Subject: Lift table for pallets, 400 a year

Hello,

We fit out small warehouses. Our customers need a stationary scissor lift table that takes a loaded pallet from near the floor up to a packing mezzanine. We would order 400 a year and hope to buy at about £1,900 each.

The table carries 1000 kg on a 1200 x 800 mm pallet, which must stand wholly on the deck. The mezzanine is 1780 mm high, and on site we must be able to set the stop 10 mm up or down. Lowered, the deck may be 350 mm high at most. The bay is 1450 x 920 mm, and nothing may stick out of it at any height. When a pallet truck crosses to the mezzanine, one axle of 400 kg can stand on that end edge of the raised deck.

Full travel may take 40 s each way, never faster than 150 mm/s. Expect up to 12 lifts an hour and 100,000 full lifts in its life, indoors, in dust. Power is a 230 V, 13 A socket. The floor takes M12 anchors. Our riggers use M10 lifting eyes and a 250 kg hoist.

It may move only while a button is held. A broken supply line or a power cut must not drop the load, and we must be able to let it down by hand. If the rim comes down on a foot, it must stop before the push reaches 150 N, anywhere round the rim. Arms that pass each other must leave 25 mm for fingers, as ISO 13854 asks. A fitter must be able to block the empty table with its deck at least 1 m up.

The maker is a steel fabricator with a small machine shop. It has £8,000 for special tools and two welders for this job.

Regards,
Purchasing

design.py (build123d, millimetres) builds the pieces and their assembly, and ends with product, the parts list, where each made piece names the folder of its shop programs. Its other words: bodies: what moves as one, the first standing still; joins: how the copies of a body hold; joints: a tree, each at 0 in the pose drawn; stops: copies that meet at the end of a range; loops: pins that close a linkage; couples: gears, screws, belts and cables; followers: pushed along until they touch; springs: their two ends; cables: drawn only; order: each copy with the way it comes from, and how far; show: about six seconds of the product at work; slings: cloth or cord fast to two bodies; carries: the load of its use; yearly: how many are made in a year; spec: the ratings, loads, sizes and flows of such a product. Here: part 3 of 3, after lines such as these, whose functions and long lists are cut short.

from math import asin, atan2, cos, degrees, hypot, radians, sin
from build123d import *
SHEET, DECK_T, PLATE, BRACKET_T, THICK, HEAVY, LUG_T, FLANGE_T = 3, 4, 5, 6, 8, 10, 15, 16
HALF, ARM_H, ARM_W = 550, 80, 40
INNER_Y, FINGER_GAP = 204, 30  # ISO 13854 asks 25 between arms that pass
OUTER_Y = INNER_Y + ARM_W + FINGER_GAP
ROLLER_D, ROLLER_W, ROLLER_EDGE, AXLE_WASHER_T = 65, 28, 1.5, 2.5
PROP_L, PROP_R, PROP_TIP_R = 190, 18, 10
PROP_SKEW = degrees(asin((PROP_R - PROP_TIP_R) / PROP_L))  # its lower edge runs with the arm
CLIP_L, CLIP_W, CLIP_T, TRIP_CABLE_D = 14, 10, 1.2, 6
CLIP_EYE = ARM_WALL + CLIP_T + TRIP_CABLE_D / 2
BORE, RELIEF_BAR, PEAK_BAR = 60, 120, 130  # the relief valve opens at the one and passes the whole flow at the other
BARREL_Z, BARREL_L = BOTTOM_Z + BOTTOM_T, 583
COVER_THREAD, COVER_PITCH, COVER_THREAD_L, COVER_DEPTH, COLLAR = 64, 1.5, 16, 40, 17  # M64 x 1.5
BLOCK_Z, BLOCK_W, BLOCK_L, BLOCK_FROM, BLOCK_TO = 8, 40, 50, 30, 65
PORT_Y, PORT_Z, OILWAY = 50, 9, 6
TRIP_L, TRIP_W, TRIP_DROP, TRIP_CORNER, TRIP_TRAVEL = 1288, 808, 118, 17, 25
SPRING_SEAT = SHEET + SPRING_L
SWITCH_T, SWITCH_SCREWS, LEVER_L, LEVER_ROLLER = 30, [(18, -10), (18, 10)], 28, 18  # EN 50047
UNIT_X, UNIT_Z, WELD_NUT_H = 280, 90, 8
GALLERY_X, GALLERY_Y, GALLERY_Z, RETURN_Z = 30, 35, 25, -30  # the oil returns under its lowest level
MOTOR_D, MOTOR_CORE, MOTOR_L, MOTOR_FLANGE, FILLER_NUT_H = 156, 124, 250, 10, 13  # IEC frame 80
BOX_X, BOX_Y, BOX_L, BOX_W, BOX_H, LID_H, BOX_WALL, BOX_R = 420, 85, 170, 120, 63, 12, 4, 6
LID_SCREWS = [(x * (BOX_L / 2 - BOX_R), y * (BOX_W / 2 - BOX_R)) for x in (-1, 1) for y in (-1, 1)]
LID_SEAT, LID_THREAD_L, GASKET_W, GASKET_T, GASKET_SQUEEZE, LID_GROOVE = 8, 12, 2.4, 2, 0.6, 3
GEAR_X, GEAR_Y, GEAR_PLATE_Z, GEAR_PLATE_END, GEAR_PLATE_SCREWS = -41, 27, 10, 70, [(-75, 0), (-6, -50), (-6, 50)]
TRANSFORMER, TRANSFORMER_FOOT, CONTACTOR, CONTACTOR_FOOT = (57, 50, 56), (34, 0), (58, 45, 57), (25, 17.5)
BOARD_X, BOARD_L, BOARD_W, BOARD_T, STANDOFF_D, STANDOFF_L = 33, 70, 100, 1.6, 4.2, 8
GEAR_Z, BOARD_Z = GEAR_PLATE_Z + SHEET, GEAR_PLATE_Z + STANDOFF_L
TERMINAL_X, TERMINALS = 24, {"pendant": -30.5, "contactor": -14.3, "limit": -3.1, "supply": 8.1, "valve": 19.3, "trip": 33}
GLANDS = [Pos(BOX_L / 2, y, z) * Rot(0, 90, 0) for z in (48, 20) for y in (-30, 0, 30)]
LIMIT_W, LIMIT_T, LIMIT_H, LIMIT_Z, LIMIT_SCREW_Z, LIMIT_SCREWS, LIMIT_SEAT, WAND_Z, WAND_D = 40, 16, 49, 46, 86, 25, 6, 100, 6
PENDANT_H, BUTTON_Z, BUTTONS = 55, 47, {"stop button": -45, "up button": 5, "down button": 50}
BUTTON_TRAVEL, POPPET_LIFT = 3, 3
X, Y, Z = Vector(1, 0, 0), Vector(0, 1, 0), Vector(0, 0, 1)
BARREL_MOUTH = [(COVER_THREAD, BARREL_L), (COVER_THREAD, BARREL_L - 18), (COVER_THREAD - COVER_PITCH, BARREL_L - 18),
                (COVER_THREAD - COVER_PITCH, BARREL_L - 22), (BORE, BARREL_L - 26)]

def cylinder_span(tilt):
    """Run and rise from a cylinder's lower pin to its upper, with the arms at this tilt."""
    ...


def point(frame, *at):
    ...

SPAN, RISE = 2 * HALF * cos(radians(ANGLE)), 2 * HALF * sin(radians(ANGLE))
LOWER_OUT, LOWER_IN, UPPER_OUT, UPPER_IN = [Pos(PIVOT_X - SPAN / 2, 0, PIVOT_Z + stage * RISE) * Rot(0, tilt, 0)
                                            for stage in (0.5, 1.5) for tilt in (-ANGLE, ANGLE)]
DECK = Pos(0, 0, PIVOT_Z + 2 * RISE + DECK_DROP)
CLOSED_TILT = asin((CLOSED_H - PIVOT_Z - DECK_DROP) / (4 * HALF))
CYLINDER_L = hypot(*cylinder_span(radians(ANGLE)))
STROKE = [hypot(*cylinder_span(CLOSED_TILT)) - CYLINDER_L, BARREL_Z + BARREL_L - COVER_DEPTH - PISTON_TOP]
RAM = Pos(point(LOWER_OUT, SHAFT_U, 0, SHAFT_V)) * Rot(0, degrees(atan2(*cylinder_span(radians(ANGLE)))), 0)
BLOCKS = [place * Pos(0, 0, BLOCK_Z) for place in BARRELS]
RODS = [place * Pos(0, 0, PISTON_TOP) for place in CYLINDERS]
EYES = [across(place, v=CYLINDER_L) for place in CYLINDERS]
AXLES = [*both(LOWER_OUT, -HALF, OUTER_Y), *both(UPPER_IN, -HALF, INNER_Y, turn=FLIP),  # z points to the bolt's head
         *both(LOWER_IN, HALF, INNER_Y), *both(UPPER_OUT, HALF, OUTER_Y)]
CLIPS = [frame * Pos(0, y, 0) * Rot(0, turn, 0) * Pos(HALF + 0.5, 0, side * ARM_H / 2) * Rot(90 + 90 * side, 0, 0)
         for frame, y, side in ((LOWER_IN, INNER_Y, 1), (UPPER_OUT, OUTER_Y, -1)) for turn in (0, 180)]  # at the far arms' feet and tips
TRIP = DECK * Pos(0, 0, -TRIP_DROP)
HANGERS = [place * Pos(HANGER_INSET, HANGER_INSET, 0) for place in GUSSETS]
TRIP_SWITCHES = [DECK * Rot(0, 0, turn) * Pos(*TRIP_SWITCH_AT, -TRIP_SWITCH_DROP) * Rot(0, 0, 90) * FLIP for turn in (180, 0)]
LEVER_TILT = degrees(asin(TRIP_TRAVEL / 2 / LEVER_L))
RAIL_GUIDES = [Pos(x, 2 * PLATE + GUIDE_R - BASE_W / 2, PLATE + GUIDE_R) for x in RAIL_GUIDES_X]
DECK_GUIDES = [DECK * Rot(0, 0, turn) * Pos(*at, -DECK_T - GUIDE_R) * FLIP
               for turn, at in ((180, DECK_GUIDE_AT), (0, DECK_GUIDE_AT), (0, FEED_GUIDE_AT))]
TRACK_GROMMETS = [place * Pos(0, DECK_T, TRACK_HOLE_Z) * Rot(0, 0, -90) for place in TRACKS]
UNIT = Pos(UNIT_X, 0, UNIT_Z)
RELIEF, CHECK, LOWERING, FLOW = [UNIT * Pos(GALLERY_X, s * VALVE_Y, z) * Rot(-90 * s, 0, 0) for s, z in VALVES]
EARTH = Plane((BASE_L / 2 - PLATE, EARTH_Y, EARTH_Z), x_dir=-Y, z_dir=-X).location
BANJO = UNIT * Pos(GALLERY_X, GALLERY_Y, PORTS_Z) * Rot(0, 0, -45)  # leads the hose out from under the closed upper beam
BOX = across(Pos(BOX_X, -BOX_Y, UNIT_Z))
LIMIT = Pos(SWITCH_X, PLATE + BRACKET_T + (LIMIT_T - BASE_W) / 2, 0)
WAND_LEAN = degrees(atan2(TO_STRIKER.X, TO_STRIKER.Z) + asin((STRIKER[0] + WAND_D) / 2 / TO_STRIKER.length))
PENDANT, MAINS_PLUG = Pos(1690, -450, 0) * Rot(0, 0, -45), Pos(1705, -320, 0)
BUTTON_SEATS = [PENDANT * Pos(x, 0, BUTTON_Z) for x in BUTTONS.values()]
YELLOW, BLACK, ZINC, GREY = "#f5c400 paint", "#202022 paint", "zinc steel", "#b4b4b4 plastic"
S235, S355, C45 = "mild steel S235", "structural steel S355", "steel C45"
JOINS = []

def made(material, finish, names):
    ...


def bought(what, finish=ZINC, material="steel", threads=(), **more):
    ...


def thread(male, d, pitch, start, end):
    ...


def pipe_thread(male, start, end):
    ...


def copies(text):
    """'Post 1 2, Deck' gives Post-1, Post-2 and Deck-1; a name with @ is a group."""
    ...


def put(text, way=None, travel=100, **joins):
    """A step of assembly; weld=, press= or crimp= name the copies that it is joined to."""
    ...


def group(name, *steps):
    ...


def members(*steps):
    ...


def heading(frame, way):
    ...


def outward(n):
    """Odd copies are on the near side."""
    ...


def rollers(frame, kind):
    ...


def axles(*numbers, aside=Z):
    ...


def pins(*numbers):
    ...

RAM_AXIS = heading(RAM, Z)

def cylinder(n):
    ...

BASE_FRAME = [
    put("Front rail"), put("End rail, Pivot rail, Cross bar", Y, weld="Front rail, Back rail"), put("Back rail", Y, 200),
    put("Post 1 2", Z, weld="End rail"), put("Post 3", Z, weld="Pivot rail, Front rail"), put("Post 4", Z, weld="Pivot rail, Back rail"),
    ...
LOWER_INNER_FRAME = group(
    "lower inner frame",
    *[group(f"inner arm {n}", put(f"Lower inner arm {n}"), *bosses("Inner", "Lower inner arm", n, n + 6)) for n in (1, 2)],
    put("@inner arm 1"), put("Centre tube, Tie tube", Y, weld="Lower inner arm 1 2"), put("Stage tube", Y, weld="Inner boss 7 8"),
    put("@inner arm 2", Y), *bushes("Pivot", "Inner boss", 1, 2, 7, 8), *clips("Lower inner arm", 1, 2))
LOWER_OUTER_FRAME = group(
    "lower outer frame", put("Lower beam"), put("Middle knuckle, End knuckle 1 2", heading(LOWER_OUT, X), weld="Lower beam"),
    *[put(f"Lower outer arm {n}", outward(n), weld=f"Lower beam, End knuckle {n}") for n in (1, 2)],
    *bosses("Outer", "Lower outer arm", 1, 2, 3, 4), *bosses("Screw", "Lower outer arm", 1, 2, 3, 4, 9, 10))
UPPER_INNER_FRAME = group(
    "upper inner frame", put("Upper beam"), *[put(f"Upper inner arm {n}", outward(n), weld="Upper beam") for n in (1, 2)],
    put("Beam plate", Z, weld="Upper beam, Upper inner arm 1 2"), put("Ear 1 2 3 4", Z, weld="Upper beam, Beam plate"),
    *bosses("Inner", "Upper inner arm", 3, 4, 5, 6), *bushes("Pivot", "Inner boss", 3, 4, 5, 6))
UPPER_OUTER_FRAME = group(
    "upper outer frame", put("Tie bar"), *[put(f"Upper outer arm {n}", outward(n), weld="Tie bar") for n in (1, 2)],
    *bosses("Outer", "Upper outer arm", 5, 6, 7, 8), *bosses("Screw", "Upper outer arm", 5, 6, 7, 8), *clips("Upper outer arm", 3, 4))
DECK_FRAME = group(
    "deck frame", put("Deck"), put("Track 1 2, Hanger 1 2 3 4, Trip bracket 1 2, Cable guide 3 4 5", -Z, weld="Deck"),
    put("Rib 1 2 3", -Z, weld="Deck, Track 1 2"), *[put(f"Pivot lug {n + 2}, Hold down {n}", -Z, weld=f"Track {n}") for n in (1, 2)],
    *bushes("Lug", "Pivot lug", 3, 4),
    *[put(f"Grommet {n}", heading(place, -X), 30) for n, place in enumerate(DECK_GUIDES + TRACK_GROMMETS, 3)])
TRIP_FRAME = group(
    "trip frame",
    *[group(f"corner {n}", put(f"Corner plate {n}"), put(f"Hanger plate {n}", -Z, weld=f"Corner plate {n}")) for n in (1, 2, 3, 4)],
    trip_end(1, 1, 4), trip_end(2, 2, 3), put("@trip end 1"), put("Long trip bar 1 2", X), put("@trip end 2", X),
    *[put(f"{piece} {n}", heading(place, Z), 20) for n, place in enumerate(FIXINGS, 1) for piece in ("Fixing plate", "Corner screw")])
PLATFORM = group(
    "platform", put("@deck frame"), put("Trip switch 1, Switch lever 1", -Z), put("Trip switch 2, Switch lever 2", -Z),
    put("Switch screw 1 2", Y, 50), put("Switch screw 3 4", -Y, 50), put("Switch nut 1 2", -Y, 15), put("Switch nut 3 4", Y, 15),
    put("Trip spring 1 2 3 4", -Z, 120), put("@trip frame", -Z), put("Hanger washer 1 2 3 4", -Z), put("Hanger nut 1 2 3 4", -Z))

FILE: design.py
POWER_UNIT = group(
    "power unit",
    group("tank", put("Tank shell"), put("Tank floor", -Z, 150, weld="Tank shell"), put("Tank flange", X, weld="Tank shell, Tank floor"),
          put("Filler nut", Z, weld="Tank shell"), put("Drain nut", -Y, weld="Tank shell"),
          put("Drain plug", -Y), put("Filler cap", Z, 150)),
    put("Manifold"), put("Pump", -X), put("Pump screw 1 2", -X), put("Tank O-ring", -X), put("@tank", [-7 * X, -14 * Z, -100 * X]),
    put("Motor", X),
    *[put(f"Tie {piece} {pair}", [80 * X, 60 * way]) for piece in ("washer", "screw") for pair, way in (("1 3", -Z), ("2 4", Z))],
    put("Relief valve, Flow valve", -Y), put("Check valve, Check poppet", Y), put("Lowering valve, Lowering poppet", Y),
    put("Port plug", Z), group("plate", put("Unit plate"), put("Box bracket", Z, weld="Unit plate")),
    put("@plate", -Z, 250), put("Foot bolt 1 2", -Z), put("Control box", -Y), put("Box screw 1 2 3 4", -Y),
    put("Gland 1 2 3 4 5 6", X), put("Gland nut 1 2 3 4 5 6", -X, 15),
    group("gear", put("Gear plate"), put("Standoff 1 2 3 4", -Y, press="Gear plate"), put("Transformer, Contactor, Relay board", -Y),
          put("Gear screw 1 2 3 4, Board screw 1 2 3 4", -Y)),
    put("@gear", -Y), put("Pillar screw 1 2 3", -Y), group("lid", put("Box lid"), put("Lid gasket", Y)),
    put("@lid", -Y), put("Lid screw 1 2 3 4", -Y))
SCISSORS = group(
    "scissors", LOWER_INNER_FRAME, LOWER_OUTER_FRAME, UPPER_INNER_FRAME, UPPER_OUTER_FRAME,
    put("@lower inner frame"), put("@lower outer frame", -X, 900), *pins(1, 2), put("@upper inner frame", Z), *pins(3, 4),
    put("@upper outer frame", -X, 900), *pins(5, 6, 7, 8),
    *cylinder(1), *cylinder(2), put("Cylinder shaft", -Y, 600), put("Spring pin", heading(LOWER_OUT, Z), press="Middle knuckle"),
    group("main line", put("Main hose"), put("Banjo", heading(BANJO, Y), crimp="Main hose"),
          put("Hose end 3", -RAM_AXIS, crimp="Main hose")),
    group("lines", put("Tee"), put("@line 1", -Y), put("@line 2", Y), put("@main line", RAM_AXIS)), put("@lines", RAM_AXIS),
    *rollers(LOWER_OUT, "Roller"), *rollers(UPPER_IN, "Deck roller"), *axles(1, 2, 3, 4, aside=-X),
    *[put(f"{piece} {n}", outward(n)) for n in (1, 2) for piece in ("Striker", "Striker screw")])
HOOK_TILT = 10  # the platform is hooked over the collars with its hinge end raised, and then laid down
HOOK_ON = put("@platform", [-100 * X.rotate(Axis.Y, -HOOK_TILT), 200 * Z]) | {
    "turn": {"at": tuple(AXLES[2].position), "axis": tuple(-Y), "angle": HOOK_TILT}}
# The cables are wired into the box before its lid goes on, and laid last
ORDER = [
    *BASE_FRAME, POWER_UNIT, put("@power unit", Z), put("Plate bolt 1 2 3 4", Z),
    *[put(piece, -X, 30) for piece in ("Toothed washer 1", "Earth lug", "Toothed washer 2", "Earth screw")],
    SCISSORS, put("@scissors", Z, 350), *axles(5, 6), DECK_FRAME, TRIP_FRAME, PLATFORM, HOOK_ON, *axles(7, 8, aside=-Z),
    group("limit", put("Limit bracket"), put("Limit switch, Wand", Y), put("Limit screw 1 2", Y)),
    put("@limit", [60 * X, 150 * Z]), *[put(f"Bracket {piece} 1 2", [15 * Y, 100 * X, 60 * Z, -100 * Y]) for piece in ("washer", "screw")],
    put("Pendant, Stop button, Button 1 2", Z), put("Mains plug", Z)]


def joint(kind, on, moves, at, axis=Y, **more):
    """Each joint has the name of the body that it moves."""
    return {"name": moves, "type": kind, "on": on, "moves": moves, "at": tuple(at.position), "axis": tuple(axis), **more}


def loop(first, second, at):
    return {"between": [first, second], "at": tuple(at.position), "axis": tuple(Y)}


def stop(name, at, between):
    return {"joint": name, "at": at, "between": copies(between)}


def run(body, frame, *points):
    """Points of a cable in a frame's coordinates: (x, y, z), or (x, y, z, direction)."""
    return [[body, point(frame, *p[:3]), *[tuple(heading(frame, way)) for way in p[3:]]] for p in points]


def cable(d, *runs, finish="black rubber"):
    return {"d": d, "finish": finish, "through": [p for points in runs for p in points]}


def terminal(name):
    return run("base", BOX, (BOARD_X + TERMINAL_X, TERMINALS[name], BOARD_Z + BOARD_T + 4, X))


def gland(n):
    return run("base", BOX * GLANDS[n - 1], (0, 0, -10, Z), (0, 0, 27, Z))


def clipped(body, n, way):
    return run(body, CLIPS[n - 1], (0, 0, CLIP_EYE, way))


FLOOR = Pos()
CONTACTOR_TOP = BOX * Pos(GEAR_X, -GEAR_Y, GEAR_Z + CONTACTOR[2])
TRANSFORMER_TOP = BOX * Pos(GEAR_X, GEAR_Y, GEAR_Z + TRANSFORMER[2])
CABLES = [
    cable(9, run("base", CONTACTOR_TOP, (28, -14, -8, X)), gland(1),  # mains cord
          run("base", FLOOR, (640, -70, 62), (740, 140, 5), (830, 200, 5), (904, 70, 5), (1061, -18, 5), (1262, -199, 5),
              (1420, -235, 13), (1600, -300, 5)), run("base", MAINS_PLUG, (-24, 0, 10, X))),
    cable(8, terminal("pendant"), gland(4),
          run("base", FLOOR, (595, -90, 61), (640, -35, 62), (730, 170, 4), (854, 227, 4), (956, 200, 4), (1010, 122, 4), (1151, 63, 4),
              (1337, -106, 4), (1401, -229, 4), (1560, -330, 4)), run("base", PENDANT, (-108, 0, 20, X))),
    cable(9, run("base", CONTACTOR_TOP, (28, 2, -8, X)), gland(2),  # motor
          run("base", FLOOR, (582, -112, 100), (606, 0, 100), (580, 105, 100), (483, 120, 100, -X))),
    cable(7, terminal("valve"), gland(3),
          run("base", FLOOR, (560, -105, 150), (540, 0, 180), (480, 65, 160), (385, 80, 157), (340, 92, 157)),
          run("base", LOWERING, (0, -18, 30, Y))),
    cable(7, terminal("limit"), gland(5),
          run("base", FLOOR, (565, -135, 60), (578, -205, 15), (560, -275, 12), (490, -325, 12)),
          *[run("base", place, (0, 0, 0, -X)) for place in RAIL_GUIDES[::-1]], run("base", LIMIT, (25, 3, 12), (0, 0, LIMIT_Z + 1, Z))),
    # A drag-chain cable runs up inside the far arms. Clips hold it at each mouth, so that only the loops between them flex.
    # The loop under the deck is 300 long from clip to guide: it bends at 5 diameters, and clears the arm's edge and the post.
    # Each core has a screen on 0 V: a crushed cable blows the fuse, and cannot bridge the trip switches.
    cable(TRIP_CABLE_D, terminal("trip"), gland(6), run("base", FLOOR, (600, -70, 118), (614, 100, 80), (596, 190, 42)),
          clipped("lower inner", 1, -X), run("lower inner", LOWER_IN, (0, INNER_Y, 31, -X)), clipped("lower inner", 2, X),
          run("lower inner", LOWER_IN, (-HALF - 24, INNER_Y + 14, -60)), run("upper outer", UPPER_OUT, (-HALF - 48, OUTER_Y - 10, 46)),
          clipped("upper outer", 4, -X), run("upper outer", UPPER_OUT, (0, OUTER_Y, 31, X)), clipped("upper outer", 3, X),
          run("deck", DECK, (580, 310, -40), (540, 348, -40)), run("deck", DECK_GUIDES[2], (0, 0, 0, -X)),
          run("deck", TRIP_SWITCHES[1], (19, 73, 0, -Y))),
    cable(TRIP_CABLE_D, run("deck", TRIP_SWITCHES[0], (SWITCH_T / 2, 73, 0, Y)),  # the two trip switches lie in series
          run("deck", DECK_GUIDES[0], (40, -28, 8, Y), (0, 0, 0, -X)), run("deck", TRACK_GROMMETS[0], (0, 0, 0, X)),
          run("deck", TRACK_GROMMETS[1], (0, 0, 0, -X)), run("deck", DECK_GUIDES[1], (0, 0, 0, X), (40, -28, 8, -Y)),
          run("deck", TRIP_SWITCHES[1], (11, 73, 0, -Y))),
    *[cable(2.5, run("base", CONTACTOR_TOP, (-28, 17, z, -X)), run("base", TRANSFORMER_TOP, (-28, -20, z, X)), finish=colour)
      for z, colour in ((-8, "brown plastic"), (-16, "blue plastic"))],
    cable(5, terminal("supply"), run("base", BOX, (60, 18, 48)), run("base", TRANSFORMER_TOP, (28, -12, -10, -X))),
    cable(5, terminal("contactor"), run("base", BOX, (58, -18, 36)), run("base", CONTACTOR_TOP, (28, -6, -22, -X))),
    cable(4, run("base", FLOOR, (483, 150, 88, X)), run("base", EARTH, (0, 15, 2, -Y)), finish="green plastic")]  # earths the base

ROLLERS = [(f"{kind} {n}", f"{kind} bush {n}", *bodies) for kind, *bodies in
           (("Roller", "base", "lower outer"), ("Deck roller", "deck", "upper inner")) for n in (1, 2)]  # with its bush, track and frame
ROLLER_RANGE = [SPAN - 2 * HALF * cos(CLOSED_TILT), 27]
STRUT_TILT = 29  # about the lowest tilt of the arms at which the struts drop in behind the end rail's flange
STRUT_STROKE = hypot(*cylinder_span(radians(STRUT_TILT))) - CYLINDER_L
STRUT_SWING = 180 - STRUT_TILT + PROP_SKEW + degrees(asin((ROLLER_D / 2 - PROP_TIP_R) / PROP_L))
OUTLET = point(BANJO, 0, 0, -16)
CARTRIDGE = [thread(True, 20, 1.5, 0 * Z, -12 * Z)]
CHECK_VALVE = "cartridge check valve M20 x 1.5 with O-rings, 250 bar"
LOWERING_VALVE = "solenoid lowering valve M20 x 1.5 with O-rings, 24 V DC 18 W, spring closed, with filter and manual override"
ENCLOSURE = "enclosure IP65, ABS V0, 170 x 120 x 75 with M16 knock-outs"
LIMIT_SWITCH = "limit switch with cranked spring wand, 24 V 5 A"
TRIP_SWITCH = "limit switch EN 50047 with settable roller lever and twin gland, slow action, 24 V 5 A"  # set to open at 6 of lift
PENDANT_STATION = "pendant switch station 24 V: up and down, mechanically interlocked, and latching emergency stop"
COVER_THREADS = {"Barrel": thread(False, COVER_THREAD, COVER_PITCH, BARREL_L * Z, BARREL_MOUTH[1][1] * Z),
                 "Head cover": thread(True, COVER_THREAD, COVER_PITCH, -3 * Z, -COVER_THREAD_L * Z)}
PIECES = {
    **made(S235, YELLOW, "Front rail, Back rail, End rail, Pivot rail, Cross bar, Post, Post cap, Pivot lug, Rib, Cable guide, Hanger, "
                         "Trip bracket"),
    **made(S355, YELLOW, "Deck, Track, Hold down"),
    **made(S355, BLACK, "Lower inner arm, Lower outer arm, Upper inner arm, Upper outer arm, Inner boss, Outer boss, Lower beam, "
                        "Middle knuckle, End knuckle, Upper beam, Beam plate, Ear, Barrel, Barrel bottom, Barrel eye, Port block, Rod eye, "
                        "Service strut"),
    **made(S235, BLACK, "Centre tube, Stage tube, Tie tube, Tie bar, Screw boss, Flag, Limit bracket, Unit plate, Box bracket, "
                        "Tank flange, Tank shell, Tank floor"),
    **made(S235, ZINC, "Keeper, Striker, Axle collar, Corner plate, Fixing plate, Hanger plate, Gear plate"),
    **made(C45, ZINC, "Roller, Deck roller, Axle sleeve, Long sleeve, Clevis pin"),
    **made(C45, BLACK, "Pivot pin"),
    **made(C45, "blackened steel", "Cylinder shaft"),
    **made(C45, "chrome", "Rod"),
    **made("ductile iron", BLACK, "Head cover"),
    **made("ductile iron", "cast iron", "Piston"),
    **made("spring steel", ZINC, "Trip spring"),
    **made("aluminium 6063-T6", "aluminium", "Long trip bar, Short trip bar"),
    **made("aluminium 6061-T6", "aluminium", "Manifold"),
    **made("PP", "#55575a plastic", "Corner cap"),
    **made("FR4", "green", "Relay board"),
    **{name: {"bought": size} for size, names in {
        "ISO4017 M12x70": "Long bolt", "ISO4017 M12x80": "Collar bolt", "ISO4017 M12x60": "Axle bolt", "ISO7040 M12": "Axle nut",
        "ISO7089 M12": "Axle washer", "ISO4017 M10x20 with thread lock": "Keeper bolt, Foot bolt",
        "ISO4017 M10x16 with thread lock": "Plate bolt", "ISO4762 M4x10 with thread lock": "Corner screw",
        "ISO4762 M4x10 with nylon patch": "Box screw",
        "ISO4762 M6x12 with thread lock": "Flag screw", "ISO4017 M6x30 with thread lock": "Striker screw",
        "ISO4762 M8x70 with thread lock": "Pump screw, Tie screw", "ISO4017 M5x12 with thread lock": "Bracket screw",
        "ISO7089 M5": "Bracket washer", "ISO4762 M5x16 with thread lock": "Limit screw", "ISO7040 M8": "Hanger nut",
        "ISO7089 M8": "Hanger washer, Tie washer", "ISO4017 M5x8": "Earth screw", "ISO4762 M4x40": "Switch screw",
        "ISO10511 M4": "Switch nut", "ISO4762 M4x6 with thread lock": "Gear screw", "ISO4762 M3x6": "Board screw",
        "STANDOFF M3x8": "Standoff", "TAPPING 3.5x9.5": "Pillar screw", "ORING 55x3": "Cover O-ring", "ORING 21x2.5": "Rod O-ring",
        "ORING 105x3": "Tank O-ring", "GLAND M16": "Gland"}.items() for name in names.split(", ")},
    **{f"{name} bush": bought(f"wrapped bush ISO 3547, steel-backed PTFE, {size}", "bronze", "bronze") for name, size in {
        "Pivot": "30 x 34 x 50", "Eye": "25 x 28 x 30", "Roller": "18 x 20 x 25", "Deck roller": "18 x 20 x 20",
        "Lug": "18 x 20 x 15"}.items()},
    "Thrust washer": bought("shim washer DIN 988 30 x 42 x 1.5, greased", "blackened steel"),
    "Eye bearing": bought("spherical plain bearing with wide inner ring, 25 x 42 x 29"),
    "Clevis washer": bought("washer ISO 8738 for a 25 clevis pin"),
    "Split pin": bought("split pin ISO 1234 4 x 36", set=True),
    "Spring pin": bought("slotted spring pin ISO 8752 6 x 45", "blackened steel", "spring steel"),
    "Circlip": bought("circlip DIN 471 25 x 1.2", "blackened steel", "spring steel", flexible=True),
    "Weld nut": bought("weld nut DIN 929 M10", YELLOW, threads=[thread(False, 10, 1.5, 0 * Z, WELD_NUT_H * Z)]),
    **{name: bought("weld nut DIN 929 M16 x 1.5", BLACK, threads=[thread(False, 16, 1.5, 0 * Z, FILLER_NUT_H * Z)])
       for name in ("Filler nut", "Drain nut")},
    "Filler cap": bought("filler breather plug M16 x 1.5 with dipstick", "black plastic", "PA6", [thread(True, 16, 1.5, 0 * Z, -10 * Z)]),
    "Drain plug": bought("drain plug M16 x 1.5 with sealing ring", threads=[thread(True, 16, 1.5, 0 * Z, -11 * Z)]),
    "Port plug": bought("blanking plug G1/4 with sealing ring, 400 bar", threads=[pipe_thread(True, 0 * Z, -11 * Z)]),
    "Grease nipple": bought("grease nipple DIN 71412 M6", threads=[thread(True, 6, 1, 0 * Z, -5 * Z)]),
    "Breather": bought("sintered breather vent M5", "blackened steel", threads=[thread(True, 5, 0.8, 0 * Z, -4 * Z)]),
    "Piston seal": bought("piston seal 60 x 50 x 8, NBR, 250 bar", "black rubber", "rubber NBR"),
    "Wiper": bought("press-in rod wiper 35 x 45 x 7, NBR on a steel case", "black rubber", "rubber NBR"),
    "Burst valve": bought("hose-burst valve G1/4 with sealing ring, 350 bar",
                          threads=[pipe_thread(True, 0 * Z, -11 * Z), pipe_thread(True, 12 * Z, 24 * Z)]),
    "Hose end": bought("crimp hose end with union nut G1/4", threads=[pipe_thread(False, 0 * Z, 10 * Z)]),
    "Hose elbow": bought("crimp hose elbow with union nut G1/4", threads=[pipe_thread(False, 12 * Y, 22 * Y)]),
    "Banjo": bought("crimp banjo hose end with bolt G1/4 and sealing rings", threads=[pipe_thread(True, 0 * Z, -11 * Z)]),
    "Tee": bought("hydraulic tee G1/4", threads=[pipe_thread(True, 9 * way, end * way) for way, end in ((-Y, 22), (Y, 22), (Z, 26))]),
    "Branch hose": bought("hydraulic hose EN 853 1SN DN6, NBR, 225 bar", "#4a4a4c rubber", "rubber NBR"),
    "Main hose": bought("compact hydraulic hose SAE 100R17 DN6, NBR, 210 bar, bend radius 50, in a chafe sleeve",
                        "black rubber", "rubber NBR"),
    "Pump": bought("gear pump 2.1 cm3, 200 bar, with shaft seal, spigot and port seals and suction strainer",
                   "aluminium", "aluminium", grams=900),
    "Motor": bought("power-pack motor frame 80, 230 V 1500 W 2800 rpm, S3 15%, IP54, with capacitors and thermal cut-out",
                    "#c8c9cb paint", "aluminium", grams=13000),
    "Relief valve": bought(f"cartridge relief valve M20 x 1.5 with O-rings, set to {RELIEF_BAR} bar", threads=CARTRIDGE),
    "Flow valve": bought("cartridge flow regulator M20 x 1.5 with O-rings, pressure-compensated, set to 5.5 l/min", threads=CARTRIDGE),
    "Check valve": bought(CHECK_VALVE, threads=CARTRIDGE), "Check poppet": bought(CHECK_VALVE),
    "Lowering valve": bought(LOWERING_VALVE, "blackened steel", threads=CARTRIDGE), "Lowering poppet": bought(LOWERING_VALVE),
    "Control box": bought(f"case of {ENCLOSURE}", GREY, "ABS V0",
                          [thread(False, 8, 1.25, (x, y, BOX_H), (x, y, BOX_H - LID_THREAD_L - 2)) for x, y in LID_SCREWS]),
    "Box lid": bought(f"lid of {ENCLOSURE}", GREY, "ABS V0"),
    "Lid gasket": bought("foamed-in lid gasket of the enclosure", "black rubber", "foam"),
    "Lid screw": bought("captive lid screw of the enclosure", GREY, "PA6",
                        [thread(True, 8, 1.25, -LID_SEAT * Z, -(LID_SEAT + LID_THREAD_L) * Z)]),
    "Cable clip": bought("edge clip with cable tie, for an edge of 3", "black plastic", "PA6"),
    "Transformer": bought("safety isolating transformer 230 V to 18 V, 40 VA, with 1 A primary fuse", "blackened steel", grams=800),
    "Contactor": bought("mini contactor 230 V 16 A, coil 24 V DC, with earth terminal", "grey plastic", "PA6", grams=220),
    "Limit switch": bought(LIMIT_SWITCH, BLACK, "zinc", grams=150), "Wand": bought(LIMIT_SWITCH),
    "Trip switch": bought(TRIP_SWITCH, "black plastic", "PA6"), "Switch lever": bought(TRIP_SWITCH),
    "Earth lug": bought("crimp ring lug M5 for the earth wire", material="copper"),
    "Toothed washer": bought("toothed lock washer DIN 6798 M5"),
    "Grommet": bought("push-in grommet for a hole of 12 in plate of 4, bore 8, NBR", "black rubber", "rubber NBR"),
    "Gland nut": bought("gland lock nut M16 x 1.5", GREY, "PA6", [thread(False, 16, 1.5, 0 * Z, 5 * Z)]),
    "Pendant": bought(PENDANT_STATION, "yellow plastic", "ABS", grams=280),

    "Button": bought(PENDANT_STATION, "black plastic", "ABS"), "Stop button": bought(PENDANT_STATION, "red plastic", "ABS"),
    "Mains plug": bought("mains plug BS 1363, 230 V, with earth and 13 A fuse", "black plastic", "PVC")}
for name, planned in COVER_THREADS.items():
    PIECES[name]["threads"] = [planned]

product = {
    "name": "Double scissor lift table, electric hydraulic, 1000 kg",
    "yearly": 400,
    "pieces": PIECES,

    # Axle sleeves, clevis pins and thrust washers are free to creep round; each counts with one frame
    "bodies": {
        "base": copies("Front rail"),
        "lower inner": members(LOWER_INNER_FRAME, *axles(5, 6)),
        "lower outer": [c for c in members(LOWER_OUTER_FRAME, *axles(1, 2), *pins(1, 2, 3, 4)) if "strut" not in c]
                       + copies("Striker 1 2, Striker screw 1 2, Cylinder shaft, Spring pin"),
        "upper inner": members(UPPER_INNER_FRAME, *axles(3, 4)) + copies("Clevis pin 1 2, Clevis washer 1 2, Split pin 1 2"),
        "upper outer": members(UPPER_OUTER_FRAME, *axles(7, 8), *pins(5, 6, 7, 8)),
        "deck": members(DECK_FRAME) + copies("Trip switch 1 2, Switch screw 1 2 3 4, Switch nut 1 2 3 4, Trip spring 1 2 3 4, "
                                             "Hanger washer 1 2 3 4, Hanger nut 1 2 3 4"),
        "trip frame": members(TRIP_FRAME),
        "barrels": copies("Barrel 1 2, Barrel bottom 1 2, Barrel eye 1 2, Eye bush 1 2 3 4, Grease nipple 1 2, Port block 1 2, "
                          "Head cover 1 2, Cover O-ring 1 2, Wiper 1 2, Breather 1 2, Burst valve 1 2, Hose end 1 2 3, "
                          "Branch hose 1 2, Hose elbow 1 2, Tee"),
        **{f"rod {n}": copies(f"Rod {n}, Rod eye {n}, Eye bearing {n}, Grease nipple {n + 2}, Piston {n}, Piston seal {n}, "
                              f"Rod O-ring {n}, Circlip {n}") for n in (1, 2)},
        **{f"roller {n}": copies(f"{roller}, {bush}") for n, (roller, bush, _, _) in enumerate(ROLLERS, 1)},
        **{f"strut {n}": copies(f"Service strut {n}") for n in (1, 2)},
        **{f"switch lever {n}": copies(f"Switch lever {n}") for n in (1, 2)},
        "wand": ["Wand-1"], "check valve": ["Check poppet-1"], "lowering valve": ["Lowering poppet-1"],
        "stop button": ["Stop button-1"], "up button": ["Button-1"], "down button": ["Button-2"]},
    "joins": JOINS,
    "joints": [
        joint("hinge", "base", "lower inner", LOWER_IN * Pos(HALF, 0, 0)),
        joint("hinge", "lower inner", "lower outer", LOWER_IN),
        joint("hinge", "lower outer", "upper inner", UPPER_IN * Pos(HALF, 0, 0)),
        joint("hinge", "lower inner", "upper outer", UPPER_OUT * Pos(-HALF, 0, 0)),
        joint("hinge", "upper outer", "deck", UPPER_OUT * Pos(HALF, 0, 0)),
        joint("hinge", "lower outer", "barrels", RAM),
        *[joint("slide", "barrels", f"rod {n}", place, RAM_AXIS, range=STROKE, holds_by="load")  # they stand on the trapped oil
          for n, place in enumerate(RODS, 1)],
        *[joint("turn-slide", track, f"roller {n}", AXLES[n - 1], X, about=tuple(Y), range=ROLLER_RANGE, lifts_off=track == "base")
          for n, (_, _, track, _) in enumerate(ROLLERS, 1)],
        # The struts are swung over with the table raised, lie on the rails at about 140 and trail on as it is lowered
        *[joint("hinge", "lower outer", f"strut {n}", AXLES[n - 1] * Pos(0, 0, (ARM_W + THICK) / 2), -Y, range=[0, STRUT_SWING],
                after={"rod 1": STRUT_STROKE}, holds_by="hand") for n in (1, 2)],
        joint("slide", "deck", "trip frame", TRIP, Z, range=[0, TRIP_TRAVEL]),  # lifted at one side, it tilts on its hangers
        *[joint("hinge", "deck", f"switch lever {n}", place, heading(place, X), range=[0, 60])  # its roller turns too
          for n, place in enumerate(TRIP_SWITCHES, 1)],
        joint("hinge", "base", "wand", LIMIT * Pos(0, 0, WAND_Z), range=[-WAND_LEAN, 45]),  # a spring that bends any way
        # Springs inside the bought units return poppets and buttons; the stop button stays down until it is twisted
        joint("slide", "base", "check valve", CHECK, range=[0, POPPET_LIFT]),
        joint("slide", "base", "lowering valve", LOWERING, range=[0, POPPET_LIFT]),
        *[joint("slide", "base", name, place, -Z, range=[0, BUTTON_TRAVEL]) for name, place in zip(BUTTONS, BUTTON_SEATS)]],
    "loops": [loop("upper outer", "upper inner", UPPER_IN),
              *[loop(f"rod {n}", "upper inner", place) for n, place in enumerate(EYES, 1)],  # the eye bearings also tilt
              *[loop(f"roller {n}", frame, AXLES[n - 1]) for n, (*_, frame) in enumerate(ROLLERS, 1)]],
    "stops": [*[stop(f"rod {n}", STROKE[0], f"Deck, Post cap {n}") for n in (1, 2)],
              *[stop(f"rod {n}", STROKE[1], f"Piston {n}, Head cover {n}") for n in (1, 2)],
              *[stop(f"strut {n}", 0, f"Service strut {n}, Striker {n}") for n in (1, 2)],
              *[stop(f"strut {n}", STRUT_SWING, f"Service strut {n}, End rail") for n in (1, 2)],
              stop("trip frame", 0, "Hanger plate, Hanger washer"), stop("trip frame", TRIP_TRAVEL, "Hanger plate, Hanger")],
    "couples": [{"follows": f"roller {n}.turn", "drive": f"roller {n}.slide", "friction": True, "between": copies(pair)} for n, pair in
                enumerate(("Roller 1, Front rail", "Roller 2, Back rail", "Deck roller 1, Track 1", "Deck roller 2, Track 2"), 1)],
    "followers": [*[{"joint": f"switch lever {n}", "between": copies(f"Switch lever {n}, Long trip bar {n}"), "toward": -1}
                    for n in (1, 2)],
                  {"joint": "wand", "between": copies("Wand, Striker"), "toward": -1}],
    "springs": [{"copy": f"Trip spring-{n}", "from": ["deck", point(place, 0, 0, SPRING_SEAT)],
                 "to": ["trip frame", point(place, 0, 0, SHEET)]} for n, place in enumerate(HANGERS, 1)],
    "slings": [["Main hose-1", "base", "barrels"]],  # the hose folds as the table closes, and never comes taut
    "cables": CABLES,
    "order": ORDER,
    "show": [{"move": {"down button": BUTTON_TRAVEL, "lowering valve": POPPET_LIFT}, "seconds": 0.2},
             {"move": {"rod 1": STROKE[0]}, "seconds": 2.6}, {"move": {"down button": 0, "lowering valve": 0}, "seconds": 0.2},
             {"move": {"up button": BUTTON_TRAVEL, "check valve": POPPET_LIFT}, "seconds": 0.2},
             {"move": {"rod 1": 0}, "seconds": 2.6}, {"move": {"up button": 0, "check valve": 0}, "seconds": 0.2}],
    "carries": [{"on": ["Deck-1"], "newtons": 9810}],  # it stands by itself, but works on four floor anchors
    # 2.7 litres are swept in 30 s. Rated load takes 105 bar at the start and 52 bar at the top.
    "spec": {"grams": 265000, "volts": 230, "watts": 1500, "mates": [["Post cap-1", "M10"]],
             "loads": [{"in": f"Barrel-{n}", "bar": PEAK_BAR} for n in (1, 2)],
             "work": [{"drive": "rod 1", "by": "fluid", "out": "lower inner", "travel": 45},
                      {"drive": "trip frame", "by": "foot", "out": "switch lever 1", "travel": 2 * LEVER_TILT}],
             "flows": [{"of": "oil", "bar": PEAK_BAR, "in": point(UNIT, 3, 0, -GALLERY_Z), "out": OUTLET,
                        "open": {"check valve": POPPET_LIFT}, "shut": {"check valve": 0}},
                       {"of": "oil", "bar": PEAK_BAR, "in": OUTLET, "out": point(UNIT, 3, -GALLERY_Y, RETURN_Z),
                        "open": {"lowering valve": POPPET_LIFT}, "shut": {"lowering valve": 0}},
                       *[{"of": "oil", "bar": PEAK_BAR, "in": point(place, 0, PORT_Y, BLOCK_L - 16),
                          "out": point(place, 0, 0, PORT_Z), "bore": 4} for place in BLOCKS]]},
}
